**Hand-over note: guarded camera quadcopter**

The customer supplies aircraft to rental houses and film crews. They want a quadcopter that flies a box cinema camera close to actors and through sets, so all four rotors must be guarded. They expect to take 500 a year. It is a premium product: cost comes after picture and reliability.

**Camera**
- Up to 1.3 kg with its lens and about 100 mm high. It fixes by a 1/4-20 tripod screw (ISO 1222) and 20 mm straps.
- The crew sets its tilt by hand, from level to at least 20 degrees nose up. It must stay put at 2.4 g.
- No more than a tenth of the rotors' vibration may reach it in hover.
- It needs 12 V at 3 A from the aircraft.

**Aircraft**
- Six-inch propellers, which the crews already stock. Replacement motors screw to a 19 x 19 mm pattern of four M3.
- At most 450 mm wide and 400 mm long over everything, and 1.65 kg without battery.
- A 20 N push by hand on a guard should not bring it into the blades.
- At least four minutes' hover with the full camera.

**What it must take**
- The crews' six-cell packs: 22.2 V, 4.5 Ah, 0.7 kg, 45 mm high, XT90 plug. Packs are changed between takes, without tools.
- Their digital video unit, 30.5 x 32.5 x 14.5 mm on 25.5 mm square M2 holes, with its small pilot camera and two antennas.
- A 900 MHz control receiver and an 18 mm square satellite module.

It works indoors and outdoors in dry weather, with dust and rough landings. Crews do their own repairs on location with hex keys and screwdrivers. Processes and suppliers are open.

**Design reasoning**

**What four rotors have to lift**

Aircraft, pack and camera come to 1.53 + 0.7 + 1.3 = 3.53 kg, or 34.6 N. Each rotor carries 8.7 N in hover. I size each for 20 N, which gives 80/34.6, about 2.3 g. At the brief's 2.4 g the camera presses on its mount with 1.3 x 9.81 x 2.4 = 31 N.

**Camera on top, pack underneath**

A camera slung below needs more than 100 mm under the belly, plus its mount, so the legs grow long and heavy. On top it needs none of that. The pack goes below, its top 53 mm above the ground. A 45 mm pack with its 1 mm strap clears the ground by 7 mm, and the belly sits at 62 mm.

**Wide across, short along**

Rotor axes stand 219 mm apart across and 178 mm along. A 178 mm square would be narrower, but leaves only 10 mm between the left and right guards, and the 30.5 mm video unit must lie there. A 219 mm square comes to 395 mm long over its bumpers and uses up the limit for nothing. The chosen layout leaves 51 mm for a central bay.

**Plates and arms**

Two routed plates, 4 mm below and 3 mm above, stand 35 mm apart on twelve standoffs. The arms are one piece with the lower plate, so no arm joint can work loose. The price is that a broken arm costs the whole plate.

Each motor pad has an arm toward the centre and a brace toward the nose or tail. At the plate's edge, 83.4 mm from the rotor axis, 20 N gives 1,670 N mm. The 11 mm arm alone would see 57 MPa; with the 8 mm brace it is about 33 MPa.

The lower plate is carbon-fibre sheet, cut with its fibres at 45 degrees, so that they run within 6 degrees of arms and braces. Phenolic laminate is too soft for it: I estimate 5 N/mm at the motor, so full thrust would bend an arm by 4 mm. Carbon is about seven times as stiff, which leaves 0.6 mm. It conducts, though, so each motor's three leads lie in a flat braided sleeve. The other plates are phenolic, which routs easily and does not screen the antennas.

Each leg is a pair of 2.5 mm plates keyed on tabs of the arm. Sheet thickness varies, so the router skims the tabs to 3.8 mm.

**One guard, used four times**

A single shroud round all rotors would need a mould nearly 400 mm wide. One guard whose outline is symmetrical fore and aft serves all four corners when turned, so 2,000 a year share one mould. It is injection moulded in PC with 20 percent glass fibre, with walls 3 mm thick at the rim and 0.8 degrees of draft. A slide forms its two side windows.

The wall reaches 38 mm below the upper plate along the body, where it stands between the plates. It falls to a 19 mm band outside, which saves mass. Blade tips clear it by 5 mm. In plain PC, about 15 N on the outer corner would bring the unribbed band to the blades. The glass makes it about 2.3 times as stiff, so that takes some 34 N, and a 20 N push uses 2.9 mm of the 5. The price is that a hard knock cracks it sooner. Die-cut foam bumpers are stuck round the outside.

**Motor and blade**

In hover the air moves at 13.9 m/s through each disc, so 8.7 N takes 121 W ideally and about 200 W at 60 percent. At full thrust, near 27,000 rpm, the same sum gives 705 W, or 0.25 N m. The motor gives 0.006 N m/A: 0.21 N m steady at 35 A and 0.36 N m at its 60 A peak. Hover is easy; full thrust is for bursts.

I buy the wound stator, magnets and two 685 bearings. Round them go a turned and milled base and bell in 7075-T6, a mild steel flux ring and a ground titanium shaft. An O-ring under the shaft's end screw preloads the bearings and also carries the thrust. The propellers are moulded in PC, in two hands.

**Keeping rotor buzz out of the picture**

In hover the rotors turn at about 290 Hz. Camera and mount weigh 1.5 kg. On 1,000 N/mm they would ring at 130 Hz and pass a quarter of the vibration. On 250 N/mm they ring at 65 Hz and pass 1/((290/65)² - 1), about 5 percent. Six hollow silicone bushes should give that stiffness. A turned post through each sets the squeeze of bush and sponge ring at 0.6 mm.

**Tilt that stays set**

The platform swings between two upright cheeks through 25 degrees. With the camera in the front one of its three holes, the 31 N acts 44 mm from the pivot, or 1.4 N m. Friction under the pivot's washers, at about 3.5 mm radius, would have to reach 390 N. Clamp screws in curved slots at 80 mm need only 17 N between them. At a friction of 0.15 each must press with 57 N. Fingers give about 250 N on a 16 mm knob, so these are thumb screws, and the crew needs no hex key to set the tilt. The pivot screws are left just snug, in threadlocker. Small milled 6061-T6 blocks carry the threads, since a 3 mm plate is too thin for crosswise M4 screws.

**A pack change by latch and slide**

Strapping each pack to the belly is slow and moves the balance. Instead the pack is strapped to a plate that hangs by keyholes on four studs and drops off after an 8 mm slide. Front and rear studs differ in spacing, so it goes on one way only. A latch stands behind the plate, 6 degrees past dead centre, so the plate's push turns it against its stop. A sponge cushion takes up the rattle. A second plate with its straps is to come in the box, so that the next pack can wait already strapped; it isn't in the model's parts yet.

**Current, radios and leads**

A four-channel 80 A speed controller lies low in the bay, with the flight controller on grommets above it. Three 16 AWG leads run along each arm through a notch in the guard. Full thrust on all four takes 4 x 705/22.2 = 127 A before losses, so the flight controller holds the total to the XT90's 90 A, or 170 A for 3 s. This path has no fuse, because one that blew would drop the aircraft.

The camera's 12 V comes from a fused converter on the rear deck. Satellite module and control antenna sit in the tail; the video antennas lean out between the guards. The pilot camera swings between two milled aluminium cheeks in the nose. The tail cheeks, nose wings, feet and antenna holders are sintered in PA12: small, awkward shapes that don't repay moulds at this volume.

**Building and opening it**

Motors are built and balanced on the bench. Standoffs, motors, legs and pack studs go on the lower plate, then the electronics, nose, tail and guards. The deck comes with the regulator and the damped base of the camera mount, and takes cheeks and platform once it is screwed down. Harnesses to it have loops, so with the regulator's lead unplugged it lifts 100 mm while the rest stay connected. The regulator and, once the platform is off, the camera mount unscrew from above, out of nuts fixed in the deck. Loose nuts on the pivot brackets and antenna sockets would need spanners, so the brackets' screws go into nuts pressed into the mount's base, and the sockets' into inserts melted into their holders. Propellers go on last.

**Against the brief**

- Width and length: met, 395 mm of the 450 over the bumpers, and 362 mm of the 400 with the satellite module at its longest.
- Mass without battery: 1.53 kg calculated, against 1.65 kg. The first aircraft is to be weighed, since lead sleeves and the boards' components aren't drawn.
- Tilt: met, 0 to 25 degrees where 20 are asked, set by hand with two thumb screws.
- Camera at 2.4 g: to be proof-loaded. The platform's waist sees 31 x 29 x 51/80 = 570 N mm on about 40 x 3 mm, or 10 MPa.
- Vibration: to be tested; 5 percent expected, if the arms add none.
- Hover: to be tested. The propellers take 4 x 200/22.2 = 36 A. With the losses in motors and controller and the camera's supply I expect about 47 A, at which 80 percent of 4.5 Ah lasts 4.6 minutes.
- 12 V at 3 A: to be tested at full load, with an expected loss of 1.5 W.
- Guard push: to be tested before release for flight. I expect 20 N on the outer corner to use 2.9 mm of the 5 mm to the blades.
- Radio range: to be tested, since the carbon lower plate screens the antennas on one side.
- Pack, propellers, camera screw and straps, motor pattern, video unit, receiver and satellite module: met, by their seats. These are an XT90 socket and 7 mm under a 45 mm pack, guards of 81 mm radius round 76 mm blades, a 1/4-20 screw and 22 mm strap slots, M3 holes at 19 x 19 mm, a 30.9 x 32.9 mm cradle with M2 holes at 25.5 mm, two receiver posts and an 18.4 mm square pocket.
- Repairs with hex keys and screwdrivers: missed. Propellers need an 8 mm spanner and the electronics stack a 5.5 mm one, and a new motor's leads must be soldered. Before release I have to work out a propeller fastening that a hex key undoes and that can't shake loose, a stack that unscrews from above, and plugs for the motor leads that carry 60 A and find room beside the arm.
- Dust and rough landings: to be tested. The motor bearings have shields but no seals, and the glass-filled guards are less tough than plain PC. The pack hangs 7 mm off the ground, so drops onto uneven ground must show whether it needs longer legs or a skid plate.
- Price: not costed.

The worst weakness is repair on location: a broken propeller calls for a spanner and a broken motor for a soldering iron. The model still has those propeller nuts, the stack's locknuts and the soldered leads. The propellers' 0.5 mm trailing edge, which lets the mould fill, also costs some efficiency.

design.py (build123d, millimetres) builds the pieces and their assembly, and ends with product, the parts list, where each made piece names the folder of its shop programs. Its other words: bodies: what moves as one, the first standing still; joins: how the copies of a body hold; joints: a tree, each at 0 in the pose drawn; after: joints that move first; holds_by: the pair that keeps a setting, or hand, or load; stops: copies that meet at the end of a range; followers: pushed along until they touch; cables: drawn only; order: each copy with the way it comes from, and how far; show: about six seconds of the product at work; carries: the load of its use; yearly: how many are made in a year; spec: the ratings, loads, sizes and flows of such a product; drives: what moves each axis; tools: tool points with their payload; balances: it walks, flies, swims or balances. Part 1 of 3:

FILE: design.py
"""Ducted six-inch cinelifter quadcopter. +x is its right, +y its nose; the feet stand on z = 0."""
from functools import cache
from math import atan2, cos, degrees, hypot, radians, sin, tan

from build123d import *


# ---------------------------------------------------------------- sizes
M2_CLEAR, M3_CLEAR, M4_CLEAR = 2.4, 3.4, 4.3
M2_SINK, M3_SINK = 4.5, 6.7  # ISO 10642 heads
INSERT_D, INSERT_L = 3, 3  # M2 heat-set insert
PRESS_NUT_HOLE, PRESS_NUT = 4.2, (5.6, 1.5, 1.5, 4.28)  # M3 broaching nut: body, height, shank, and the root of the knurl that cuts into the laminate
CUTTER_R, DOGBONE = 1.2, 0.8  # least inside corner of a routed plate, and the offset of a corner relief

# Main frame
MOTOR_X, MOTOR_Y = 109.5, 89
ARM_ANGLE = degrees(atan2(MOTOR_Y, MOTOR_X))
BELLY, BOTTOM_T, GAP, PLATE_T = 62, 4, 35, 3
FLOOR = BELLY + BOTTOM_T
CEILING = FLOOR + GAP
DECK = CEILING + PLATE_T
STANDOFF_D, MOULDED_BORE, PRINTED_BORE = 6, 6.2, 6.4
NOSE_POST, WING_POST, TAIL_POST = (14, 138), (38, 148.5), (20, -144)
TOP_EDGE_R, BOTTOM_EDGE_R, WAIST_X = 83, 83.4, 63.5
TOP_NOSE = [(8, 140.5, 2), (11.5, 143.5, 2), (17, 143.5, 2), (20.5, 140.5, 2), (24, 141, 2), (29, 146.5, 2), (33, 157.5, 1), (40, 155.5, 2)]
BOTTOM_NOSE = [(8, 146, 2), (11, 166, 2), (17, 166, 2), (21, 150, 4), (29, 150, 4), (33, 157.5, 1), (40, 155.5, 2)]
HORN = [(57, 171, 2), (67, 161)]  # the corner over each duct's end boss
WAIST = [(68, 20), (WAIST_X, 10, 2)]
TAIL_EDGE = [(36, -151, 3), (17, -151, 2), (13, -147, 2)]
STRAP_SLOT = [(11.5, 92), (15.5, 87.5), (15.5, 130), (11.5, 125.5)]  # for 20 mm webbing
DECK_HOLE, DECK_HOLE_D, DECK_VENT, DECK_VENT_SIZE = (50, 16), 6, (10, 45), (6, 14)
BUZZER_Y, BUZZER_HEX, LAMP_SLOT = 92, 3.8, (0, 120, 3, 12)
LAMP_SCREWS = [(0, 130), (0, 110), (5, 98.5), (-5, 98.5)]
MODULE_POST, MODULE_T, MODULE_SOCKET, RECEIVER_EDGE, LAMP_EDGE = 4, 1.2, (6, 4.3, 3), -72, 86.5  # JST SH
RECEIVER_SCREW, RECEIVER_WINDOW = (12, -75), [(0, -77), (5.5, -81), (5.5, -89), (3, -91), (3, -99), (0, -102)]
ARM_W, ARM_ROOT_W, ARM_STEP, ARM_L, BRACE_W, BRACE_L, BRACE_SHIFT = 10.2, 11, 60, 90, 8, 90, 2.3
MOTOR_PAD = [(-14, 10, 2), (-10.5, 13.5, 2), (12, 13.5, 1.5), (19, ARM_W / 2)]
MOTOR_HOLES, MOTOR_RELIEF = 19, 9  # 19 x 19 motor seat
PORT_X, PORT_SCREW, PORT_BOARD, PORT_POST, PORT_SOCKET = 42, 13, (11, 31), 3, (4.3, 8, 4.3)  # USB-C and boot button, reached from below
BELLY_VENTS, BELLY_VENT = [(PORT_X, 0), (0, 72), (0, -78)], (12, 19)

# Duct and bumper; x points outward from the rotor's axis, z = 0 bears on the top plate
DUCT_R, DUCT_WALL, DUCT_CORNER, DUCT_DEEP, DUCT_BAND, DUCT_DRAFT = 81, 3, 12, 38, 20, 0.8
DUCT_OUT = DUCT_R + DUCT_WALL
RIM_DROP, RIM_H, RIM_SLOPE, END_SLANT, BOSS_PAD_R = 1, 1, 25, 5.4, 5
PARTING = -RIM_DROP - RIM_H
LIP_WALL, LIP_DRAFT, LIP_RAMP = 1.8, 0.2, (-45, -8)  # the lip that lines the top plate's edge, and where it runs out
DUCT_BOSS = (-50.5, 73.5)
DUCT_LOBE = [(-54, 79.3, 3), (-63, 70.6, 1), (-61.3, 69, 1), (-56, 74, 1), (-56, 60)]  # round the boss, with a fin toward the nose or tail
SPIGOT_R, SPIGOT_END = 83.2, -41  # locates in the bottom plate
DUCT_CORES = [[(-45.3, 77.9), (-27, 79.6), (-44.3, 71.3)], [(-57.6, 70.6), (-50.2, 67), (-57.6, 63.4)]]  # pockets that keep the walls even
CORE_R, CORE_ROOF = 1.2, 3.5
SWEEP_START, SWEEP_KNEE, SWEEP_R, SWEEP_HEEL_R = -24, 12, 90, 20
NOTCH_W, NOTCH_H = 13.5, 8.5
DUCT_WINDOWS, WINDOW_Z, WINDOW_H, WINDOW_R = [(7, 13.5), (-12, 17.5)], -24.5, 9, 1.5
BUMPER_T, BUMPER_BITE, BUMPER_START, BUMPER_END, BUMPER_INSET = 4, 0.1, -51, 27, 0.3

# Legs; x runs inward along the arm from the rotor's axis
LEG_T, LEG_ANGLE, LEG_HALF, LEG_TIP = 2.5, 62, 5.3, 4.5
ANKLE, HIP = (0, 9.5), (37.5, 74.5)
LEG_HEAD = [(31, 56.5, 6), (35, 59.5, 3), (44, 59.5, 2), (46.5, 62.5, 2), (46.5, 71, 3), (42, 79.5, 3), (34, 79.5, 3), (30, 76.5, 3)]
LEG_SLOT, LEG_SLOT_W = (10, 53), 4.4
TAB_X, TAB_L, TAB_T, TAB_PLAY = 36, 12, 3.8, 0.05  # the sheet varies in thickness, so the tabs are skimmed to size; the plates are tapped onto them
LEG_SPACER = 10  # shorter than the arm is wide, so that the screws squeeze arm and foot
FOOT_TOP, FOOT_W, FOOT_WEB, FOOT_SOLE = 13, 8.4, 2, [(-7.5, 5.5, 1.5), (-5, 0, 1.5), (0, 0, 2)]

# Motor; z = 0 is the top of the arm
BASE_T, BASE_HUB_D, BASE_SPOKE_W, BASE_BOSS_R = 4, 17, 4, 3
TUBE_D, TUBE_STEP_D, TUBE_TOP, TUBE_WAIST_D = 13, 15, 16, 9.6
BEARING_D, BEARING_BORE, BEARING_W, BEARING_RING, BEARING_BALL, LOWER_BEARING = 11, 5, 5, 6.9, 1.6, 2  # 685
HOUSING_D, JOURNAL_D = BEARING_D - 0.008, BEARING_BORE - 0.01  # N7 and f5: the shaft slides in, and the O-ring under its screw preloads the pair
STATOR_D, STATOR_H, STATOR_Z, SLOTS, YOKE_D, TOOTH_W, SHOE_T, SLOT_GAP = 31, 10, 6, 12, 17, 2.4, 1, 1.8
COIL_IN, COIL_OUT, COIL_W, COIL_END = 9, 14, 4.6, 1.5
POLES, AIR_GAP, MAGNET_T, MAGNET_W, GLUE_GAP = 14, 0.25, 1, 5.4, 0.03  # no more magnet than the ring behind it carries
COMB_H, RING_FIT = 1.5, 0.05  # the bell's teeth space the magnets, and the ring is pressed on
RING_BORE = STATOR_D + 2 * (AIR_GAP + MAGNET_T + GLUE_GAP)
RING_END_D, RING_CROWN_D, RING_Z, RING_TOP = 35.6, 36.2, 4.5, 18.2
BELL_IN_D, BELL_ROOF, BELL_HUB_D, BELL_HUB_Z, BELL_TOP, BELL_SEAT_D, BELL_EDGE = STATOR_D + 2 * AIR_GAP, 18, 10, 17, 20.5, 13, (16.6, 19.3)
SPOKE_PAIRS = 5
BELL_WINDOWS = [[(6.8, -2.6), (15, -4.5), (15, 4.5), (6.8, 2.6)], [(-7.3, 0), (-15.1, 3.8), (-15.1, -3.8)]]
SHAFT_FOOT, SHAFT_TOP, COLLAR_D, SEAT_D, SEAT_FIT = 1.15, 37, 6.8, 5.5, 0.035
SHAFT_THREAD, SHAFT_RELIEF, SHAFT_TAP, SHAFT_DRILL, SHAFT_HOLLOW = 26.5, (4, 1.5), 7, 9.5, 8

# Propeller, 6 x 4 inch, three blades; z = 0 is the hub's underside
HUB_D, HUB_H, HUB_BORE, HUB_DRAFT, BORE_DRAFT, BLADES = 13, 7, 5.05, 2, 0.7, 3
BLADE_LAND, BLADE_KNEE, BLADE_TAIL = 0.5, 1.25, 1  # blade and tip stay thick enough to fill, and taper to the trailing edge's land in the last millimetre
ROOT_FILLET = 0.8
BLADE = [  # radius, leading edge y and z, trailing edge y and z, thickness, camber; coned and not swept, so that the blade's own pull balances its thrust
    (4, 4, 4.2, -4.4, 2.7, 4.6, 0),
    (10, 4.1, 5.3, -4.9, 1.6, 3.7, 0.1),
    (18, 6, 6.7, -7.1, 0.5, 2.6, 0.4),
    (28, 7.2, 7.3, -8.7, 0.4, 1.9, 0.6),
    (40, 6.8, 6.9, -8.3, 1, 1.5, 0.7),
    (53, 5, 6.1, -7.2, 2.4, 1.3, 0.5),
    (65, 2.8, 5.5, -5.9, 3.4, 1.2, 0.3),
    (72, 1.1, 5.2, -5.1, 3.9, 1.1, 0.2),
    (75.9, -0.6, 5.1, -4.6, 4.3, 1, 0.1)]

# Payload mount
DAMPER_END, DAMPER_SIDE = 65, (35.5, 28)
BUSH_D, BUSH_H, BUSH_NECK, BUSH_BORE, DAMPER_RING_D, DAMPER_RING_T, DAMPER_SQUEEZE = 17, 6, 9, 6, 16, 2, 0.6
BUSH_WALL, BUSH_ROOF, BUSH_DRAFT = 1.8, 2, 0.2  # hollow underneath
CAP_D, CAP_TOP_D, CAP_H, CAP_RIM, CAP_WELL, CAP_SEAT = 14, 9, 4, 1.6, 6, 2.4
BASE_Z = DECK + BUSH_H
BASE_TOP = BASE_Z + PLATE_T
CAP_Z = BASE_TOP + DAMPER_RING_T - DAMPER_SQUEEZE
CHEEK_X = 53.5
CHEEK_OUT = CHEEK_X + PLATE_T
BASE_LOBE = [(4.5, 74.5, 4), (9.5, 69.5, 4), (9.5, 59, 4), (22, 46, 4), (46, 46, 3)]
BASE_EDGE, BASE_SHOULDER, BASE_STEP = 55.8, 38, 14
PIVOT_Y, PIVOT_Z, PIVOT_D, TILT, TILT_MAX = -25, 120.5, 4.1, 15, 25
PIVOT_S, CLAMP_S, PIVOT_DROP, CLAMP_DROP = -29, 51, 9.5, 7.5  # along the platform from the camera screw, and below it
SLOT_R, SLOT_START = hypot(CLAMP_S - PIVOT_S, PIVOT_DROP - CLAMP_DROP), degrees(atan2(PIVOT_DROP - CLAMP_DROP, CLAMP_S - PIVOT_S))
CHEEK_HORN_W, CHEEK_END_R, CHEEK_FIX = 19, 9, (25, 118)
CHEEK_BAR = [(0, 7.5), (54.5, 7.5), (70, 22.5), (80, 20), (82, -10), (45, -10), (43, -7.5), (13.5, -7.5), (13.5, -5.4), (0, -5.4)]
BRACKET_L, BRACKET_IN, BRACKET_T, UPRIGHT_T, UPRIGHT_L, UPRIGHT_H, BRACKET_SCREW = 25, 44.5, 2, 3, 10, 12.5, (50, 9)
CUP_D, CUP_H, CUP_WELL, CUP_SEAT = 9.5, 2.4, 7.8, 1.2  # M4 cup washer
CLAMP_L, CLAMP_SHOULDER, CLAMP_KNOB = 12, (7, 2), (16, 6)  # M4 thumb screw
CHEEK_BLOCK, CHEEK_BLOCK_PITCH = (9, 20, 10), 13
BLOCK_L, BLOCK_BAR, BLOCK_LUG_R, BLOCK_PITCH, PIVOT_BLOCK_W, CLAMP_BLOCK_W = 25, 5.5, 4.6, 17.5, 7, 10
PIVOT_BLOCK_X, CLAMP_BLOCK_X = CHEEK_X - UPRIGHT_T - PIVOT_BLOCK_W / 2, CHEEK_X - CLAMP_BLOCK_W / 2
PLATFORM = [(7.5, -39.5), (11.5, -43.5), (49, -43.5), (53.2, -39), (53.2, -16), (47, -10), (37, -10), (37, 10), (53.2, 26.5), (53.2, 64), (51, 66.5), (30.5, 66.5), (30.5, 92), (24, 98.5), (14, 98.5), (8, 92.5)]
PLATFORM_SLOTS, PLATFORM_SLOT = [(25, -38.5, 0), (31, 61, 0), (24, 81, 90)], (22, 2.4)  # for 20 mm webbing
PLATFORM_WINDOWS = [[(4.3, 84), (13, 90), (13, 54), (4.3, 49)], [(22.5, 54.5), (38, 45), (38, 27.5), (32.5, 20.5), (32.5, 41.5), (22.5, 47)]]
RECESS = [(10.5, 40), (17.5, 43.5), (24.5, 40), (24.5, -8), (33, -16), (33, -23), (25.5, -31), (10.5, -31)]
RECESS_DEEP, RECESS_R = 1.5, 2
# The camera screw is drawn parked, run home in the platform. Backed out to its neck it turns freely, stays captive and stands 4.5 proud (ISO 1222);
# the lock wheel then draws the camera down, however deep its socket is.
CAMERA_THREAD, CAMERA_PITCH, CAMERA_PROUD, CAMERA_TIP, CAMERA_NECK = 6.35, 15, 7.5, 4.3, (4.8, 3.2)  # 1/4-20 UNC
CAMERA_KNOB, CAMERA_WHEEL = (24, 5), (35, 4)  # fingers reach both from behind

# Battery quick release
BATTERY_Z, BATTERY_W, BATTERY_ENDS, BATTERY_SLIDE = 56, 40, (-82, 63), 8
FRONT_STUD, REAR_STUD = (12.5, 46), (9, -58)  # the pairs differ in width, so the plate goes on one way only
STUD_D, STUD_SHOULDER, STUD_NECK, STUD_HEAD, STUD_LEAD, STUD_PLAY = 9, 12, 5.5, 1.8, 0.3, 0.3  # the shoulder stops the plate level with the groove
KEYHOLE_D = STUD_D + 2 * STUD_PLAY
BATTERY_TRAVEL = BATTERY_SLIDE + (KEYHOLE_D - STUD_NECK) / 2
BATTERY_STRAP, BATTERY_SLOT, WEBBING = (14, 26), (23, 3), (20, 1)
BATTERY_PAD, BATTERY_PAD_T = (22, 26), 3  # they keep the pack off the studs
CUSHION, CUSHION_T, CUSHION_Y = (24, 19), 4.2, -5  # squeezed to 3, it holds the plate down on the studs' heads with about 30 N
DISC_BORE, DISC_D, DISC_T, DISC_FREE, DISC_FITTED = 6.2, 12.5, 0.35, 0.8, 0.6  # DIN 2093 C 12.5; two in series press the latch with 120 N
LATCH_AT, LATCH_SWING, LATCH_NECK, LATCH_PLAY, LATCH_PIN, LATCH_PIN_D, LATCH_PIN_L, PIN_FIT = (-14, -100), 75, 6, 0.1, 9, 3, 8, 0.02
LATCH_T = BELLY - 2 * DISC_FITTED - BATTERY_Z
LATCH_NOSE_W, LATCH_OVER = 7, 6  # shut, the nose lies 6 degrees past dead centre
LATCH_SHUT = 90 - LATCH_OVER
LATCH_REACH = (BATTERY_ENDS[0] - LATCH_AT[1] - LATCH_PLAY - LATCH_NOSE_W / 2) / cos(radians(LATCH_OVER))
LATCH_PLAN = [(0, 3.2), (-17.5, 20.7), (-17.5, 30.5, 2), (-22.5, 35.5, 2), (-31.5, 26.5), (-28.3, 23.3), (-22, 29.5), (-22, 18.8, 3),
              (-7, 3.8), (-13, -8.5, 4), (0, -15.5, 12), (10.5, -10.5, 4), (3.5, 11, 0.5)]
DETENT_R, DETENT_ANGLE, DETENT_HOLE, DETENT_GAP = 10.5, -60, 2.4, 0.2  # the ball drops in when the latch is shut, and when it is open
PLUNGER_D, PLUNGER_L, PLUNGER_BALL, PLUNGER_STROKE = 5, 12, 3, 0.9

# Nose
NOSE_STEP, NOSE_RELIEF_R = 144, 1.6  # the step's round corner is sunk below the top plate's seat
NOSE_T, NOSE_PROFILE = 5, [(134, FLOOR, 1), (165, FLOOR, 3), (172, 74, 3), (172, 82, 3), (161, DECK, 2), (NOSE_STEP, DECK, 0.5), (NOSE_STEP, CEILING), (134, CEILING, 1)]
NOSE_WINDOW, NOSE_TAP, NOSE_DRILL = [(143, 71, 2), (162, 71, 2), (165, 76.5, 2), (143, 76.5, 2)], 8, 10
PILOT_Y, PILOT_Z, PILOT_TILT, PILOT_MAX, PILOT_ARM = 153, 86.5, 15, 35, 6
PILOT_BODY, LENS_D, LENS_FRONT = (20, 12, 19.5), 14, 15.2
WING_CLIP = [(10.3, 137), (10.3, 132.8), (17.7, 132.8)]  # round the nose cheek's rear edge
WING_T, SLEEVE_R, NOSE_WING = 2, 4.8, [(17.7, 138.5), (25, 139.5), (31, 146), WING_POST, (40.5, 153), (45.5, 158)]

# Tail
TAIL_IN, TAIL_T, TAIL_PANEL_T, TAIL_RIB_T, TAIL_RIB_W = 12.3, 3, 1.5, 1.5, 8
TAIL_OUT = TAIL_IN + TAIL_T + TAIL_PANEL_T
TAIL_PROFILE = [(-139, FLOOR), (-149, FLOOR), (-149, 77, 1), (-160, 77, 2), (-163, 70.5, 1), (-174, 73.5, 2), (-179, 79, 2), (-179, 88.5, 2), (-168.5, CEILING, 2), (-139, CEILING)]
TAIL_PANEL = [(-148, 77), (-162, 77), (-164, 72.5, 1), (-173, 75, 2), (-177, 80, 2), (-177, 87.5, 2), (-168, 97.5, 2), (-148, 97.5)]
TAIL_SLEEVE, TAIL_WING, TAIL_PAD = (10, 10), [(24, -147.5), (35.5, -148.5), (45.5, -158.5)], (10.5, 9, 1.5)
GPS_Y, GPS_Z, GPS_TILT, GPS_SWING, GPS_ARM = -163.5, 86, 50, 44, 10.3
GPS_SIZE, GPS_H, GPS_SHIFT, GPS_SEAT, GPS_WALL, GPS_WALL_H, GPS_LUG_T, GPS_LUG_R, GPS_LIP = 18, 6, -6, 6.2, 2, 3, 5, 3.5, 3
DIPOLE_Y, DIPOLE_Z, DIPOLE_L, DIPOLE_HUB_D, DIPOLE_LEAN = -162.5, 38, 150, 5, 28
HOLDER_T, HOLDER_X, HOLDER_ARM_T, HOLDER_SIZE, HOLDER_EYE_R, HOLDER_GRIP, HOLDER_BARB = 2.5, 12.5, 3, (50, 10), 5.2, 0.15, 0.4
HOLDER_ARM = [(-140, BELLY), (-155, BELLY), (-160, 57.5, 3), (-160, 50.5, 3), (-166.5, 41), (-158, 35.5), (-140, BELLY - HOLDER_T)]

# Video antennas
SMA_X, SMA_Z, SMA_LEAN, SMA_D, SMA_PITCH, SMA_HOLE, SMA_FLANGE = 88.5, 110, 45, 6.35, 12.2, 2.6, (5.7, 16, 1.6)  # SMA two-hole flange, 1/4-36
ANTENNA_L, ANTENNA_NUT, ANTENNA_CAP, ANTENNA_SEAM, BOOT_RINGS = 106, (4, 13), (13.5, 14), 2.5, (3, 6)
MOUNT_HEAD, MOUNT_HEAD_T, MOUNT_SCREW = [(-6.5, 9.5), (3, 9.5), (4.5, 11), (6.5, 7)], 4, (60, 4)
MOUNT_PROFILE = [(56, CEILING), (64, CEILING), (64, DECK), (74, DECK), (82, 112), (91.5, 103.5), (91.5, 99.5), (135, 99.5), (135, 91), (84, 91), (79, 96), (56, 96)]
MOUNT_PLAN = [(56, 7), (88, 6.5), (106, 4.7), (135, 4.7)]

# Payload regulator; z = 0 is the top of its plate
REG_Y, REG_H, REG_FOOT, REG_WALL, REG_BEVEL, REG_BLEND = -116, 20, 1.5, 1.8, 1, 1.6
REG_PLAN, REG_NOTCH, REG_ROOF = [(18.5, 22.5), (21, 20), (21, 10), (16.5, 5.5)], [(5.5, 18.5), (9.5, 22.5)], [(15, REG_H), (21, 17)]
REG_SCREW, REG_POST_D, REG_FOOT_D, REG_BOARD_Z, BOARD_T = (15.5, 17), 5.6, 7, 6.4, 1.6
REG_RIBS, REG_RIB_PITCH, REG_GROOVE, REG_PEEP, REG_LED = 5, 3.2, (1, 0.5), (6.4, -16), (1.6, -6.2)
REG_OCTAGON, REG_RIB_END, REG_SLANTS = 6, 16.5, [[(10, y), (14, y + 5)] for y in (8.5, 13.5)]
REG_VENT, REG_VENT_ZS = (9, 1.6), (10, 13, 16)  # in the front and the right wall
REG_PLATE = [(10, 18, 2), (15, 33.5, 3), (23.5, 33.5, 4), (23.5, 17, 3), (10, 9, 3), (10, -8, 3), (23, -14, 3), (23, -24, 4), (9, -24, 3), (5, -31, 3)]
REG_PLATE_SCREWS = [(19, 29), (-19, 29), (0, -26.5)]
REG_BOARD = [(6.4, 16.2, 1), (10.4, 20.2, 1), (18.5, 20.2, 2), (18.5, 11, 1), (14, 6.5, 1), (14, -6.5, 1), (18.5, -11, 1), (18.5, -20.2, 2), (12, -20.2, 1), (12, -12.3, 1)]
XT30, XT30_X, XT30_L, XT30_PITCH, XT30_CUP, XT30_PIN, XT30_NOSE, XT30_GRIP = (10.2, 5.2), 5.8, 8, 5, 3, 2, (3.7, 5), 4.5  # XT30
XT30_Y, XT30_Z = REG_WALL + 0.2 - REG_PLAN[0][1], REG_BOARD_Z + BOARD_T + XT30_CUP / 2  # the mouths lie behind windows in the rear wall

# Electronics bay
STACK_PITCH, STACK_NUT, STACK_HOLE, GROMMET_D, SPACER_SHORT, SPACER_LONG = 30.5, 2.4, 4, 6, 3, 9  # 30.5 x 30.5 stack
ESC_SIZE, ESC_T, FC_SIZE, FC_CORNER = (50, 58), 2, 40, 4
FC_VIDEO_X, FC_LAMP_X, FC_RECEIVER_X, FC_GPS_X = -4, 5.5, -5, 5  # JST SH sockets
ESC_Z = FLOOR + STACK_NUT + SPACER_SHORT
FC_Z = ESC_Z + ESC_T + SPACER_LONG
ESC_PAD_X, ESC_PAD_YS, ESC_SUPPLY = 22.5, (11, 17, 23), (10.5, -25.5)
CAPACITOR_D, CAPACITOR_L, CAPACITOR_Y, TIE, TIE_HOLE = 12.5, 25, -31, (2.5, 1), (7.4, -44)
VIDEO_Y, VIDEO_SIZE, VIDEO_PITCH, CRADLE_T, CRADLE_WALL, CRADLE_H = 111, (30.5, 32.5, 14.5), 25.5, 3, 1.6, 9  # 25.5 x 25.5 video unit
XT90_Y, XT90_BODY, XT90_SCREW, XT90_PITCH, XT90_CUP_Z = -120, (22, 10.5), 15, 11, FLOOR + 15  # XT90E-M
FUSE_Y, FUSE_HOLDER = -136, (8, 14, 19)

UP = (Align.CENTER, Align.CENTER, Align.MIN)
DOWN = (Align.CENTER, Align.CENTER, Align.MAX)


# ---------------------------------------------------------------- sketch helpers
def outline(points, radius=0):
    """A face through points (x, y) or (x, y, corner radius); radius rounds the corners that name none."""
    with BuildSketch() as sketch:
        Polygon(*[p[:2] for p in points], align=None)
        for x, y, *own in points:
            if r := (own[0] if own else radius):
                fillet(sketch.vertices().sort_by_distance((x, y))[0], r)
    return sketch.face()


def flip_x(points):
    return [(-x, y, *r) for x, y, *r in reversed(points)]


def flip_y(points):
    return [(x, -y, *r) for x, y, *r in reversed(points)]


def pair(x, y):
    return [(x, y), (-x, y)]


def four(x, y):
    return [(x, y), (-x, y), (-x, -y), (x, -y)]


def polar(r, angle, centre=(0, 0)):
    return centre[0] + r * cos(radians(angle)), centre[1] + r * sin(radians(angle))


def strip(points, width):
    """A band with round ends along a line of points."""
    with BuildSketch() as sketch:
        for a, b in zip(points, points[1:]):
            with Locations(Location(((a[0] + b[0]) / 2, (a[1] + b[1]) / 2), degrees(atan2(b[1] - a[1], b[0] - a[0])))):
                SlotCenterToCenter(hypot(b[0] - a[0], b[1] - a[1]), width)
    return sketch.face()


def inside_corners(face):
    """The sharp inside corners of a face, which a round cutter can't reach."""
    ways = {}
    for edge in face.edges():
        for end, way in ((edge @ 0, edge % 0), (edge @ 1, -(edge % 1))):
            key = round(end.X, 3), round(end.Y, 3)
            ways[key] = ways.get(key, Vector()) + way
    sharp = [Vector(*key) for key, way in ways.items() if way.length > 0.2 and not face.is_inside(Vector(*key) + way.normalized() * 0.05)]
    return [v for v in face.vertices() if any((Vector(v) - p).length < 0.01 for p in sharp)]


def turned(points):
    """A half section of points (radius, z), ready to revolve about z."""
    return Plane.XZ * outline(points)


def octagon_side(apothem, corner):
    """The two outer corners of a duct on its +y side."""
    half = apothem * tan(radians(22.5))
    return [(apothem, half, corner), (half, apothem, corner)]


def end_wall(x, r=DUCT_OUT):
    """The point at x on the slanted wall that leaves a circle of radius r for the duct's boss."""
    return x, (r + x * sin(radians(END_SLANT))) / cos(radians(END_SLANT))


def end_bend(r):
    return -r * tan(radians(END_SLANT / 2)), r, r


def on_leg(along, across=0):
    return polar(across, LEG_ANGLE + 90, polar(along, LEG_ANGLE, ANKLE))


MOTORS = four(MOTOR_X, MOTOR_Y)  # front right, front left, rear left, rear right
ARMS = [Location((x, y), degrees(atan2(-y, -x))) for x, y in MOTORS]
BRACES = [Location((x, y), degrees(atan2(y, -x))) * Pos(0, BRACE_SHIFT if x * y > 0 else -BRACE_SHIFT) for x, y in MOTORS]
TAB_ROOTS = [arm * Pos(TAB_X, 0) * Rot(0, 0, turn) * Pos(0, ARM_W / 2) for arm in ARMS for turn in (0, 180)]  # y points away from the arm
END_POSTS, WAIST_POSTS = (four(MOTOR_X + DUCT_BOSS[0], MOTOR_Y + side * DUCT_BOSS[1]) for side in (1, -1))
STANDOFFS = END_POSTS + WAIST_POSTS + pair(*WING_POST) + pair(*TAIL_POST)
FRAME_SCREWS = pair(*NOSE_POST) + STANDOFFS
DAMPERS = [(0, DAMPER_END), (0, -DAMPER_END)] + four(*DAMPER_SIDE)
PRESS_NUTS = DAMPERS + [(x, REG_Y + y) for x, y in REG_PLATE_SCREWS]  # mount and regulator come off from outside
STACK = four(STACK_PITCH / 2, STACK_PITCH / 2)
STUDS = pair(*FRONT_STUD) + pair(*REAR_STUD)
STRAPS = [(0, BATTERY_STRAP[1]), (0, -BATTERY_STRAP[1])]
DETENT_AT, DETENT_HOLES = polar(DETENT_R, DETENT_ANGLE, LATCH_AT), [polar(DETENT_R, DETENT_ANGLE - turn) for turn in (0, LATCH_SWING)]
CAMERA_HOLES = [(0, y) for y in (-CAMERA_PITCH, 0, CAMERA_PITCH)]
PORT_SCREWS = [(PORT_X, PORT_SCREW), (PORT_X, -PORT_SCREW)]
VIDEO_SCREWS = [(x, VIDEO_Y + y) for x, y in four(VIDEO_PITCH / 2, VIDEO_PITCH / 2)]
BRACKET_SCREWS = [(x, PIVOT_Y + y) for x, y in four(*BRACKET_SCREW)]
CHEEK_BLOCK_X = CHEEK_X - CHEEK_BLOCK[0] / 2
CHEEK_BLOCK_SCREWS = [(x, CHEEK_FIX[0] + y) for x, y in four(CHEEK_BLOCK_X, CHEEK_BLOCK_PITCH / 2)]
PIVOT_BLOCK_SCREWS = [(x, PIVOT_S + y) for x, y in four(PIVOT_BLOCK_X, BLOCK_PITCH / 2)]
CLAMP_BLOCK_SCREWS = [(x, CLAMP_S + y) for x, y in four(CLAMP_BLOCK_X, BLOCK_PITCH / 2)]
MOTOR_SCREWS = four(MOTOR_HOLES / 2, MOTOR_HOLES / 2)


# ---------------------------------------------------------------- airframe
def hull(nose, edge_r):
    """The waisted outline that both main plates share."""
    beyond = [(WAIST[0][0] + 5, MOTOR_Y)]
    right = nose + HORN + beyond + WAIST + flip_y(HORN + beyond + WAIST) + TAIL_EDGE
    with BuildSketch() as sketch:
        add(outline(right + flip_x(right)))
        with Locations(*MOTORS):
            Circle(edge_r, mode=Mode.SUBTRACT)
    return sketch.face()


def make_bottom_plate():
    """Belly plate with its four arms, motor pads and braces."""
    arm = MOTOR_PAD + [(ARM_STEP, ARM_W / 2, 5), (ARM_STEP + 4, ARM_ROOT_W / 2, 5), (ARM_L, ARM_ROOT_W / 2)]
    with BuildPart() as plate:
        with BuildSketch() as plan:
            add(hull(BOTTOM_NOSE, BOTTOM_EDGE_R))
            with Locations(*ARMS):
                add(outline(arm + flip_y(arm)))
            with Locations(*BRACES):
                Rectangle(BRACE_L, BRACE_W, align=(Align.MIN, Align.CENTER))
            fillet(inside_corners(plan.face()), CUTTER_R)
            with Locations(*ARMS):  # tabs for the leg plates, with reliefs at their roots
                with Locations((TAB_X, 0)):
                    Rectangle(TAB_L, ARM_W + 2 * LEG_T)
                    with Locations(*four(TAB_L / 2 + DOGBONE, ARM_W / 2 + DOGBONE)):
                        Circle(CUTTER_R, mode=Mode.SUBTRACT)
            with Locations(*BELLY_VENTS):
                RectangleRounded(*BELLY_VENT, 4, mode=Mode.SUBTRACT)
            with Locations((0, XT90_Y)):
                RectangleRounded(XT90_BODY[0] + 0.4, XT90_BODY[1] + 0.4, 2, mode=Mode.SUBTRACT)
            SlotArc(Edge.make_circle(LATCH_PIN, Plane(origin=LATCH_AT), LATCH_SHUT, LATCH_SHUT + LATCH_SWING), LATCH_PIN_D + STUD_PLAY, mode=Mode.SUBTRACT)
        extrude(amount=BOTTOM_T)
        with BuildSketch(Plane.XY.offset(TAB_T)):
            with Locations(*TAB_ROOTS):
                Rectangle(TAB_L, LEG_T, align=(Align.CENTER, Align.MIN))
        extrude(amount=BOTTOM_T, mode=Mode.SUBTRACT)
        with Locations(*ARMS):
            Hole(MOTOR_RELIEF / 2)
            with Locations(*MOTOR_SCREWS):
                Hole(M3_CLEAR / 2)
        with Locations(*FRAME_SCREWS, *STACK, *STUDS, LATCH_AT, *pair(*TIE_HOLE), *pair(XT90_SCREW, XT90_Y)):
            Hole(M3_CLEAR / 2)
        with Locations(*VIDEO_SCREWS, *PORT_SCREWS):
            Hole(M2_CLEAR / 2)
        with Locations(DETENT_AT):
            Hole(PLUNGER_D / 2)
    return plate.part


def make_top_plate():
    with BuildPart() as plate:
        with BuildSketch():
            add(hull(TOP_NOSE, TOP_EDGE_R))
            for window in (STRAP_SLOT, flip_x(STRAP_SLOT), RECEIVER_WINDOW + flip_x(RECEIVER_WINDOW[1:-1])):
                add(outline(window, CUTTER_R), mode=Mode.SUBTRACT)
            add(outline([polar(BUZZER_HEX, a, (0, BUZZER_Y)) for a in range(30, 360, 60)], CUTTER_R), mode=Mode.SUBTRACT)
            with Locations(LAMP_SLOT[:2]):
                RectangleRounded(*LAMP_SLOT[2:], CUTTER_R, mode=Mode.SUBTRACT)
            with Locations(*four(*DECK_VENT)):
                RectangleRounded(*DECK_VENT_SIZE, 2, mode=Mode.SUBTRACT)
        extrude(amount=PLATE_T)
        with Locations(*FRAME_SCREWS):
            Hole(M3_CLEAR / 2)
        with Locations(*PRESS_NUTS):
            Hole(PRESS_NUT_HOLE / 2)
        with Locations(*four(*DECK_HOLE)):
            Hole(DECK_HOLE_D / 2)
        with Locations(*LAMP_SCREWS, *pair(*RECEIVER_SCREW)):
            Hole(M2_CLEAR / 2)
        with Locations(*[(x, y, PLATE_T) for x, y in four(*MOUNT_SCREW)]):
            CounterSinkHole(M2_CLEAR / 2, M2_SINK / 2, counter_sink_angle=90)
    return plate.part


def sweep_cut(drop=0):
    """What the guard loses underneath, from the deep wall to the low outer band; drawn in x and z."""
    far, deep, band = 2 * DUCT_OUT, drop - DUCT_DEEP, drop - DUCT_BAND
    return Plane.XZ * outline([(-far, deep - 5), (-far, deep), (SWEEP_START, deep, SWEEP_HEEL_R), (SWEEP_KNEE, band, SWEEP_R), (far, band), (far, deep - 5)])


def duct_windows():
    with BuildSketch(Plane.YZ.offset(-DUCT_OUT - 2)) as windows:
        for y, width in DUCT_WINDOWS:
            with Locations((y, WINDOW_Z)):
                RectangleRounded(width, WINDOW_H, WINDOW_R)
    return windows.sketch


@cache
def make_duct():
    """Round along the body, half an octagon outside. One moulding serves all four rotors."""
    side = octagon_side(DUCT_OUT, DUCT_CORNER + DUCT_WALL) + [end_bend(DUCT_OUT), (*end_wall(DUCT_LOBE[0][0]), DUCT_LOBE[0][2])] + DUCT_LOBE[1:]
    with BuildSketch() as outside:
        Circle(DUCT_OUT)
        with Locations((DUCT_BOSS[0], 0)):
            Rectangle(2 * DUCT_OUT, 3 * DUCT_OUT, align=(Align.MIN, Align.CENTER), mode=Mode.SUBTRACT)
        add(outline(side + flip_y(side)))
        fillet(inside_corners(outside.face()), CORE_R)
    bore = octagon_side(DUCT_R, DUCT_CORNER) + [(0, DUCT_R)]
    with BuildSketch() as inside:
        Circle(DUCT_R)
        add(outline(bore + flip_y(bore)))
    parting, lean = Plane.XY.offset(PARTING), tan(radians(DUCT_DRAFT))
    with BuildPart() as lip:
        revolve(turned([(DUCT_R, PARTING), (DUCT_R + LIP_WALL, PARTING), (DUCT_R + LIP_WALL - LIP_DRAFT, PLATE_T), (DUCT_R + LIP_DRAFT, PLATE_T)]), Axis.Z)
        extrude(Plane.XZ * outline([(-DUCT_OUT, PARTING), (LIP_RAMP[1], PARTING), (LIP_RAMP[0], PLATE_T), (-DUCT_OUT, PLATE_T)]), DUCT_OUT, both=True, mode=Mode.INTERSECT)
    with BuildPart() as duct:
        extrude(parting * outside.face(), RIM_H, taper=RIM_SLOPE)
        extrude(parting * outside.face(), -DUCT_DEEP, taper=DUCT_DRAFT)
        extrude(parting * inside.face(), RIM_H, taper=-RIM_SLOPE, mode=Mode.SUBTRACT)
        extrude(parting * inside.face(), -DUCT_DEEP, taper=-DUCT_DRAFT, mode=Mode.SUBTRACT)
        add(lip.part)
        with BuildSketch(Plane.XY.offset(-GAP)):  # the step that stands on the bottom plate
            with Locations((SPIGOT_END, 0)):
                Rectangle(DUCT_OUT, 3 * DUCT_OUT, align=(Align.MAX, Align.CENTER))
            Circle(SPIGOT_R, mode=Mode.SUBTRACT)
        extrude(amount=-2 * BOTTOM_T, taper=-DUCT_DRAFT, mode=Mode.SUBTRACT)
        for pocket in DUCT_CORES + [flip_y(core) for core in DUCT_CORES]:
            extrude(Pos(0, 0, -CORE_ROOF) * outline(pocket, CORE_R), -DUCT_DEEP, taper=-DUCT_DRAFT, mode=Mode.SUBTRACT)
        with Locations(*[(DUCT_BOSS[0], s * DUCT_BOSS[1], 0) for s in (1, -1)]):
            Cone(BOSS_PAD_R, BOSS_PAD_R - 0.3, RIM_DROP, align=DOWN)
            Cone(MOULDED_BORE / 2 + lean * DUCT_DEEP, MOULDED_BORE / 2, DUCT_DEEP, align=DOWN, mode=Mode.SUBTRACT)
        extrude(sweep_cut(), 2 * DUCT_OUT, both=True, mode=Mode.SUBTRACT)
        notch = [(NOTCH_W / 2 + 0.3, -DUCT_DEEP - 1), (NOTCH_W / 2, NOTCH_H - DUCT_DEEP, 1)]
        for s in (1, -1):  # for the arm with its leads, and for the brace
            extrude(Rot(0, 0, 180 + s * ARM_ANGLE) * (Plane.YZ.offset(DUCT_R - 3) * outline(notch + flip_x(notch))), 8, mode=Mode.SUBTRACT)
        extrude(duct_windows(), 10, mode=Mode.SUBTRACT)
    return duct.part


@cache
def make_bumper_a():
    """Foam band from the end boss round the outside to the neighbouring duct."""
    def run(r):
        corners = octagon_side(r, r - DUCT_R + DUCT_CORNER)
        start = polar(r - DUCT_OUT, 90 + END_SLANT, end_wall(BUMPER_START))
        return [(BUMPER_END, -r)] + flip_y(corners) + corners + [end_bend(r), start]
    inner = DUCT_OUT - BUMPER_BITE
    with BuildPart() as bumper:
        extrude(Pos(0, 0, PARTING) * outline(run(inner + BUMPER_T) + run(inner)[::-1]), -DUCT_DEEP)
        extrude(sweep_cut(BUMPER_INSET), 2 * DUCT_OUT, both=True, mode=Mode.SUBTRACT)
        with Locations((0, 0, BUMPER_INSET - DUCT_BAND)):  # beside the neighbour it keeps its least height
            Box(3 * DUCT_OUT, 2 * DUCT_OUT, DUCT_DEEP, align=(Align.CENTER, Align.MAX, Align.MAX), mode=Mode.SUBTRACT)
    return bumper.part


def make_bumper_b():
    with BuildPart() as bumper:
        add(mirror(make_bumper_a(), Plane.XZ, mode=Mode.PRIVATE))
    return bumper.part


def make_leg_plate():
    """Drawn lying: y is the height above the floor."""
    tip = [(*on_leg(-LEG_TIP, LEG_HALF), 3), (*on_leg(-LEG_TIP, -LEG_HALF), 3)]
    with BuildPart() as leg:
        with BuildSketch():
            add(outline(tip + LEG_HEAD))
            add(strip([on_leg(along) for along in LEG_SLOT], LEG_SLOT_W), mode=Mode.SUBTRACT)
            with Locations((TAB_X, BELLY + TAB_T / 2)):
                Rectangle(TAB_L + TAB_PLAY, TAB_T + TAB_PLAY, mode=Mode.SUBTRACT)
                with Locations(*four((TAB_L + TAB_PLAY) / 2 - DOGBONE, (TAB_T + TAB_PLAY) / 2 - DOGBONE)):
                    Circle(CUTTER_R, mode=Mode.SUBTRACT)
        extrude(amount=LEG_T)
        with Locations(ANKLE, HIP):
            Hole(M3_CLEAR / 2)
    return leg.part


def make_foot():
    """Fills the leg's tip, and closes its outer edge up to the arm. Drawn lying, like the leg plate."""
    reach = lambda across: on_leg((BELLY - 0.2 - on_leg(0, across)[1]) / sin(radians(LEG_ANGLE)), across)
    shin = [on_leg(-LEG_TIP, LEG_HALF), on_leg(-LEG_TIP, -LEG_HALF), (*on_leg(FOOT_TOP, -LEG_HALF), 1), (*on_leg(FOOT_TOP, LEG_HALF - FOOT_WEB), 2), reach(LEG_HALF - FOOT_WEB), reach(LEG_HALF)]
    with BuildPart() as foot:
        extrude(outline(shin), ARM_W / 2, both=True)
        extrude(outline([on_leg(0, LEG_HALF)] + FOOT_SOLE + [on_leg(0, -LEG_HALF)]), FOOT_W / 2, both=True)
        with Locations(on_leg(LEG_SLOT[0])):  # pegs in the plates' slots keep it from turning
            Cylinder(LEG_SLOT_W / 2 - 0.2, ARM_W + 2)
        with Locations(ANKLE):
            Hole(PRINTED_BORE / 2)
    return foot.part


# ---------------------------------------------------------------- motor and propeller
def make_motor_base():
    upper = TUBE_TOP - BEARING_W
    with BuildPart() as base:
        with BuildSketch() as star:
            Circle(BASE_HUB_D / 2)
            for screw in MOTOR_SCREWS:
                add(strip([(0, 0), screw], BASE_SPOKE_W))
            with Locations(*MOTOR_SCREWS):
                Circle(BASE_BOSS_R)
            fillet(inside_corners(star.face()), 1.6)
        extrude(amount=BASE_T)
        Cylinder(TUBE_STEP_D / 2, STATOR_Z, align=UP)
        Cylinder(TUBE_D / 2, TUBE_TOP, align=UP)
        seat, lead = HOUSING_D / 2, 0.2
        revolve(turned([(0, 0), (seat + lead, 0), (seat, lead), (seat, LOWER_BEARING + BEARING_W), (TUBE_WAIST_D / 2, LOWER_BEARING + BEARING_W), (TUBE_WAIST_D / 2, upper),
                        (seat, upper), (seat, TUBE_TOP - lead), (seat + lead, TUBE_TOP), (0, TUBE_TOP)]), Axis.Z, mode=Mode.SUBTRACT)
        with Locations(*MOTOR_SCREWS):
            Hole(3 / 2)
    return base.part


def make_stator():
    with BuildPart() as stator:
        with BuildSketch():
            Circle(STATOR_D / 2)
            Circle(STATOR_D / 2 - SHOE_T, mode=Mode.SUBTRACT)
            with PolarLocations(STATOR_D / 2, SLOTS, 180 / SLOTS):
                Rectangle(4 * SHOE_T, SLOT_GAP, mode=Mode.SUBTRACT)
            with PolarLocations(0, SLOTS):
                Rectangle((STATOR_D - SHOE_T) / 2, TOOTH_W, align=(Align.MIN, Align.CENTER))
            Circle(YOKE_D / 2)
            Circle(TUBE_D / 2 + GLUE_GAP, mode=Mode.SUBTRACT)
        extrude(amount=STATOR_H)
    return stator.part


def make_winding():
    """Twelve coils and the ring of wire that links them."""
    with BuildPart() as winding:
        with BuildSketch(Plane.YZ.offset(COIL_IN)) as turn:
            with Locations((0, STATOR_H / 2)):
                RectangleRounded(COIL_W, STATOR_H + 2 * COIL_END, COIL_END)
                Rectangle(TOOTH_W, STATOR_H, mode=Mode.SUBTRACT)
        coil = extrude(turn.sketch, COIL_OUT - COIL_IN, mode=Mode.PRIVATE)
        with PolarLocations(0, SLOTS):
            add(coil)
        revolve(turned([(COIL_IN - 0.6, -1.2), (COIL_IN + 0.6, -1.2), (COIL_IN + 0.6, -0.3), (COIL_IN - 0.6, -0.3)]), Axis.Z)
    return winding.part


def make_magnet():
    inner = STATOR_D / 2 + AIR_GAP
    with BuildPart() as magnet:
        with BuildSketch():
            Circle(inner + MAGNET_T)
            Circle(inner, mode=Mode.SUBTRACT)
            Rectangle(STATOR_D, MAGNET_W, align=(Align.MIN, Align.CENTER), mode=Mode.INTERSECT)
        extrude(amount=STATOR_H)
    return magnet.part


def make_flux_ring():
    with BuildPart() as ring:
        with BuildSketch(Plane.XZ):
            with BuildLine():
                ThreePointArc((RING_END_D / 2, RING_Z), (RING_CROWN_D / 2, (RING_Z + RING_TOP) / 2), (RING_END_D / 2, RING_TOP))
                Polyline((RING_END_D / 2, RING_TOP), (RING_BORE / 2 + 0.2, RING_TOP), (RING_BORE / 2, RING_TOP - 0.2), (RING_BORE / 2, RING_Z), (RING_END_D / 2, RING_Z))
            make_face()
        revolve(axis=Axis.Z)
    return ring.part


def make_bell():
    """With ring, magnets and shaft it is balanced to G6.3, by putty under the spokes and at the ring's lower rim."""
    spigot, foot = (RING_BORE + RING_FIT) / 2, STATOR_Z + STATOR_H - COMB_H
    with BuildPart() as bell:
        revolve(turned([(SEAT_D / 2, BELL_HUB_Z), (BELL_HUB_D / 2, BELL_HUB_Z), (BELL_HUB_D / 2, BELL_ROOF), (BELL_IN_D / 2, BELL_ROOF), (BELL_IN_D / 2, foot), (spigot - 0.3, foot), (spigot, foot + 0.3),
                        (spigot, RING_TOP), (RING_END_D / 2, RING_TOP), (RING_END_D / 2, RING_TOP + 0.3), BELL_EDGE, (BELL_SEAT_D / 2, BELL_TOP), (SEAT_D / 2, BELL_TOP)]), Axis.Z)
        with BuildSketch():
            with PolarLocations(0, SPOKE_PAIRS):
                add([outline(window, 1.1) for window in BELL_WINDOWS])
        extrude(amount=BELL_TOP, mode=Mode.SUBTRACT)
        with BuildSketch(Plane.XY.offset(foot)):
            with PolarLocations(spigot, POLES):
                Rectangle(MAGNET_W, MAGNET_W + 2 * GLUE_GAP)
        extrude(amount=COMB_H, mode=Mode.SUBTRACT)
    return bell.part


def make_motor_shaft():
    """The propeller nut clamps propeller and bell against its collar."""
    seat, relief, lead = (SEAT_D + SEAT_FIT) / 2, SHAFT_THREAD - SHAFT_RELIEF[1], 0.3
    point = 1.25 / tan(radians(59))
    with BuildPart() as shaft:
        revolve(turned([(1.5, SHAFT_FOOT), (JOURNAL_D / 2 - lead, SHAFT_FOOT), (JOURNAL_D / 2, SHAFT_FOOT + lead), (JOURNAL_D / 2, TUBE_TOP), (COLLAR_D / 2, TUBE_TOP), (COLLAR_D / 2, BELL_HUB_Z),
                        (seat, BELL_HUB_Z), (seat, BELL_TOP - 2 * lead), (2.5, BELL_TOP - lead), (2.5, relief), (SHAFT_RELIEF[0] / 2, relief), (SHAFT_RELIEF[0] / 2, SHAFT_THREAD), (2.5, SHAFT_THREAD),
                        (2.5, SHAFT_TOP - 0.5), (2, SHAFT_TOP), (1.25, SHAFT_TOP), (1.25, SHAFT_TOP - SHAFT_HOLLOW), (0, SHAFT_TOP - SHAFT_HOLLOW - point),
                        (0, SHAFT_FOOT + SHAFT_DRILL + point), (1.25, SHAFT_FOOT + SHAFT_DRILL), (1.25, SHAFT_FOOT + SHAFT_TAP), (1.5, SHAFT_FOOT + SHAFT_TAP)]), Axis.Z)
    return shaft.part


def blade_curves(lead_y, lead_z, trail_y, trail_z, thick, camber):
    """The control points of an aerofoil's upper and under side, each from the round nose back; it is thickest at about a third of its chord."""
    lead, chord = Vector(lead_y, lead_z), Vector(trail_y - lead_y, trail_z - lead_z)
    knee = (1 - BLADE_TAIL / chord.length, max(BLADE_KNEE, 0.4 * thick), camber)
    rows = [(0, 0, 0), (0, 1.3 * thick, 0), (0.35, 1.4 * thick, 1.7 * camber), knee, knee, (1, BLADE_LAND, 0)]  # share of the chord, height, camber
    return [[lead + chord * t + Vector(0, 4 * bow * t * (1 - t) + s * high / 2) for t, high, bow in rows] for s in (1, -1)]


def blade_section(r, *sizes):
    with BuildSketch(Plane.YZ.offset(r)) as section:
        with BuildLine():
            top, under = (Bezier(*points) for points in blade_curves(*sizes))
            Line(top @ 1, under @ 1)
        make_face()
    return section.sketch


def propeller_hub():
    return turned(flip_x([(HUB_BORE / 2, 0), (HUB_D / 2, 0), (HUB_D / 2 - tan(radians(HUB_DRAFT)) * HUB_H, HUB_H), (HUB_BORE / 2 + tan(radians(BORE_DRAFT)) * HUB_H, HUB_H)]))


@cache
def make_propeller_ccw():
    with BuildPart() as propeller:
        blade = loft([blade_section(*row) for row in BLADE], mode=Mode.PRIVATE)
        revolve(propeller_hub(), Axis.Z)
        with PolarLocations(0, BLADES):
            add(blade)
        wall = propeller.faces().filter_by(GeomType.CONE).sort_by(SortBy.AREA)[-1]
        fillet([e for e in wall.edges().filter_by(GeomType.BSPLINE) if e.length > 2 * BLADE_LAND], ROOT_FILLET)
    return propeller.part

def make_propeller_cw():
    with BuildPart() as propeller:
        add(mirror(make_propeller_ccw(), Plane.XZ, mode=Mode.PRIVATE))
    return propeller.part


# ---------------------------------------------------------------- payload mount
def make_mount_base():
    right = BASE_LOBE + [(CHEEK_X - 0.3, BASE_SHOULDER, 3), (CHEEK_X - 0.3, BASE_STEP + PLATE_T, 2), (BASE_EDGE, BASE_STEP, 1), (BASE_EDGE, -BASE_SHOULDER, 3)] + flip_y(BASE_LOBE)
    with BuildPart() as base:
        extrude(outline(right + flip_x(right)), PLATE_T)
        with Locations(*DAMPERS):
            Hole(BUSH_NECK / 2)
        with Locations(*BRACKET_SCREWS):
            Hole(PRESS_NUT_HOLE / 2)
        with Locations(*CHEEK_BLOCK_SCREWS):
            Hole(M3_CLEAR / 2)
    return base.part


def make_damper_bush():
    """A cup that stands on its rim."""
    neck, hollow, roof = BUSH_H + PLATE_T, BUSH_D / 2 - BUSH_WALL, BUSH_H - BUSH_ROOF
    with BuildPart() as bush:
        revolve(turned([(BUSH_BORE / 2, roof), (hollow - BUSH_DRAFT, roof, 0.6), (hollow, 0), (BUSH_D / 2, 0), (BUSH_D / 2, BUSH_H, 0.6),
                        (BUSH_NECK / 2, BUSH_H), (BUSH_NECK / 2, neck, 0.5), (BUSH_BORE / 2, neck)]), Axis.Z)
    return bush.part


def make_damper_ring():
    with BuildPart() as ring:
        Cylinder(DAMPER_RING_D / 2, DAMPER_RING_T, align=UP)
        Hole(BUSH_BORE / 2)
    return ring.part


def make_damper_post():
    """A domed cap on a sleeve, whose length sets the squeeze of the silicone. z = 0 is the cap's underside."""
    foot = DECK - CAP_Z
    with BuildPart() as post:
        revolve(turned([(M3_CLEAR / 2, foot), (BUSH_BORE / 2 - 0.2, foot), (BUSH_BORE / 2, foot + 0.2), (BUSH_BORE / 2, 0), (CAP_D / 2, 0), (CAP_D / 2, CAP_RIM), (CAP_TOP_D / 2, CAP_H),
                        (CAP_WELL / 2, CAP_H), (CAP_WELL / 2, CAP_SEAT), (M3_CLEAR / 2, CAP_SEAT)]), Axis.Z)
    return post.part


def make_cheek():
    """Drawn lying, about the pivot: x forward, y up."""
    track = Edge.make_circle(SLOT_R, Plane.XY, SLOT_START, SLOT_START + TILT_MAX)
    with BuildPart() as cheek:
        with BuildSketch() as plan:
            Circle(CHEEK_END_R)
            with Locations((0, CHEEK_BAR[-1][1])):
                Rectangle(2 * CHEEK_END_R, CHEEK_END_R, align=(Align.CENTER, Align.MAX), mode=Mode.SUBTRACT)
            add(outline(CHEEK_BAR))
            with BuildLine():
                outer = CenterArc((0, 0), SLOT_R + CHEEK_HORN_W / 2, SLOT_START - 3, TILT_MAX + 4)
                inner = CenterArc((0, 0), SLOT_R - CHEEK_HORN_W / 2, SLOT_START - 3, TILT_MAX + 4)
                TangentArc(outer @ 1, inner @ 1, tangent=outer % 1)
                Polyline(inner @ 0, CHEEK_BAR[4], outer @ 0)
            make_face()
            fillet(inside_corners(plan.face()), CUTTER_R)
            SlotArc(track, M4_CLEAR, mode=Mode.SUBTRACT)
        extrude(amount=PLATE_T)
        with Locations((0, 0), (CHEEK_FIX[0] - PIVOT_Y, CHEEK_FIX[1] - PIVOT_Z)):
            Hole(M4_CLEAR / 2)
    return cheek.part


def make_pivot_bracket():
    """x = 0 is the cheek's inner face, z = 0 the top of the mount base."""
    with BuildPart() as bracket:
        with BuildSketch():
            with Locations(((BRACKET_IN + BASE_EDGE) / 2 - CHEEK_X, 0)):
                RectangleRounded(BASE_EDGE - BRACKET_IN, BRACKET_L, 2)
        extrude(amount=BRACKET_T)
        with BuildSketch():
            with Locations((-UPRIGHT_T / 2, 0)):
                RectangleRounded(UPRIGHT_T, UPRIGHT_L, 0.5)
        extrude(amount=UPRIGHT_H)
        with Locations(*[(BRACKET_SCREW[0] - CHEEK_X, s * BRACKET_SCREW[1]) for s in (1, -1)]):
            Hole(M3_CLEAR / 2)
        with Locations(Location((0, 0, PIVOT_Z - BASE_TOP), (0, 90, 0))):
            Hole(PIVOT_D / 2)
    return bracket.part


def make_cheek_block():
    with BuildPart() as block:
        with BuildSketch():
            RectangleRounded(*CHEEK_BLOCK[:2], 2)
        extrude(amount=CHEEK_BLOCK[2])
        with GridLocations(0, CHEEK_BLOCK_PITCH, 1, 2):
            Hole(3 / 2)
        with Locations(Location((0, 0, CHEEK_FIX[1] - BASE_TOP), (0, 90, 0))):
            Hole(4 / 2)
    return block.part


def platform_block(drop, width):
    """A bar under the platform with an M4 lug, drawn lying about that thread: y points to the platform."""
    right = [(BLOCK_L / 2, drop, 0.5), (BLOCK_L / 2, drop - BLOCK_BAR, 1), (BLOCK_LUG_R, drop - BLOCK_BAR, 1.6), (BLOCK_LUG_R, -BLOCK_LUG_R, 4)]
    with BuildPart() as block:
        extrude(outline(right + flip_x(right)), width / 2, both=True)
        Hole(4 / 2)
        with Locations(*[Location((s * BLOCK_PITCH / 2, drop, 0), (-90, 0, 0)) for s in (1, -1)]):
            Hole(3 / 2, BLOCK_BAR + 1)
    return block.part


def make_pivot_block():
    return platform_block(PIVOT_DROP, PIVOT_BLOCK_W)


def make_clamp_block():
    return platform_block(CLAMP_DROP, CLAMP_BLOCK_W)


def make_platform():
    with BuildPart() as platform:
        with BuildSketch():
            add(outline(PLATFORM + flip_x(PLATFORM), 1.6))
            for window in PLATFORM_WINDOWS:
                add([outline(window, CUTTER_R), outline(flip_x(window), CUTTER_R)], mode=Mode.SUBTRACT)
            with Locations(*[Location((s * x, y), turn) for x, y, turn in PLATFORM_SLOTS for s in (1, -1)]):
                SlotOverall(*PLATFORM_SLOT, mode=Mode.SUBTRACT)
        extrude(amount=PLATE_T)
        with BuildSketch(Plane.XY.offset(PLATE_T)):
            add([outline(RECESS, RECESS_R), outline(flip_x(RECESS), RECESS_R)])
        extrude(amount=-RECESS_DEEP, mode=Mode.SUBTRACT)
        with Locations(*CAMERA_HOLES):
            Hole(CAMERA_THREAD / 2)
        with Locations(*CLAMP_BLOCK_SCREWS):
            Hole(M3_CLEAR / 2)
        with Locations(*[(x, y, PLATE_T) for x, y in PIVOT_BLOCK_SCREWS]):
            CounterSinkHole(M3_CLEAR / 2, M3_SINK / 2, counter_sink_angle=90)
    return platform.part


# ---------------------------------------------------------------- battery quick release
def make_battery_plate():
    """Hangs on four studs by keyholes; the pack is strapped under it."""
    rear, front = BATTERY_ENDS
    with BuildPart() as plate:
        with BuildSketch():
            with Locations((0, (rear + front) / 2)):
                RectangleRounded(BATTERY_W, front - rear, 2)
            for x, y in STUDS:
                add(strip([(x, y + STUD_PLAY / 2), (x, y + BATTERY_SLIDE)], STUD_NECK + STUD_PLAY), mode=Mode.SUBTRACT)
                with Locations((x, y + BATTERY_SLIDE)):
                    Circle(KEYHOLE_D / 2, mode=Mode.SUBTRACT)
            with Locations(*four(*BATTERY_STRAP)):
                SlotOverall(*BATTERY_SLOT, rotation=90, mode=Mode.SUBTRACT)
        extrude(amount=PLATE_T)
    return plate.part


def make_battery_pad():
    with BuildPart() as pad:
        with BuildSketch():
            RectangleRounded(*BATTERY_PAD, 3)
        extrude(amount=BATTERY_PAD_T)
    return pad.part


def make_battery_cushion():
    with BuildPart() as cushion:
        with BuildSketch():
            RectangleRounded(*CUSHION, 3)
        extrude(amount=CUSHION_T)
    return cushion.part


def make_battery_stud():
    """z = 0 bears on the belly."""
    under = BATTERY_Z - BELLY
    over = under + PLATE_T + STUD_PLAY
    with BuildPart() as stud:
        revolve(turned([(1.5, 0), (STUD_SHOULDER / 2, 0), (STUD_SHOULDER / 2, over), (STUD_NECK / 2, over), (STUD_NECK / 2, under), (STUD_D / 2 - STUD_LEAD, under), (STUD_D / 2, under - STUD_LEAD),
                        (STUD_D / 2, under - STUD_HEAD + 0.5), (STUD_D / 2 - 0.5, under - STUD_HEAD), (1.5, under - STUD_HEAD)]), Axis.Z)
    return stud.part


def make_latch():
    """Its nose stands behind the battery plate, whose push turns it against its stop; the detent's ball rides on its tail."""
    with BuildPart() as latch:
        with BuildSketch() as plan:
            add(outline(LATCH_PLAN, 1.6))
            add(strip([(0, 0), polar(LATCH_REACH, LATCH_SHUT)], LATCH_NOSE_W))
            fillet(inside_corners(plan.face()), 1.6)
        extrude(amount=LATCH_T)
        Hole(LATCH_NECK / 2)
        with Locations(polar(LATCH_PIN, LATCH_SHUT)):
            Hole((LATCH_PIN_D - PIN_FIT) / 2)
        with Locations(*DETENT_HOLES):
            Hole(DETENT_HOLE / 2)
    return latch.part


def make_latch_post():
    under, neck = BATTERY_Z - BELLY, (LATCH_NECK - LATCH_PLAY) / 2
    with BuildPart() as post:
        revolve(turned([(1.5, 0), (neck - 0.2, 0), (neck, -0.2), (neck, under), (STUD_D / 2, under), (STUD_D / 2, under - STUD_HEAD + 0.5), (STUD_D / 2 - 0.5, under - STUD_HEAD), (1.5, under - STUD_HEAD)]), Axis.Z)
    return post.part
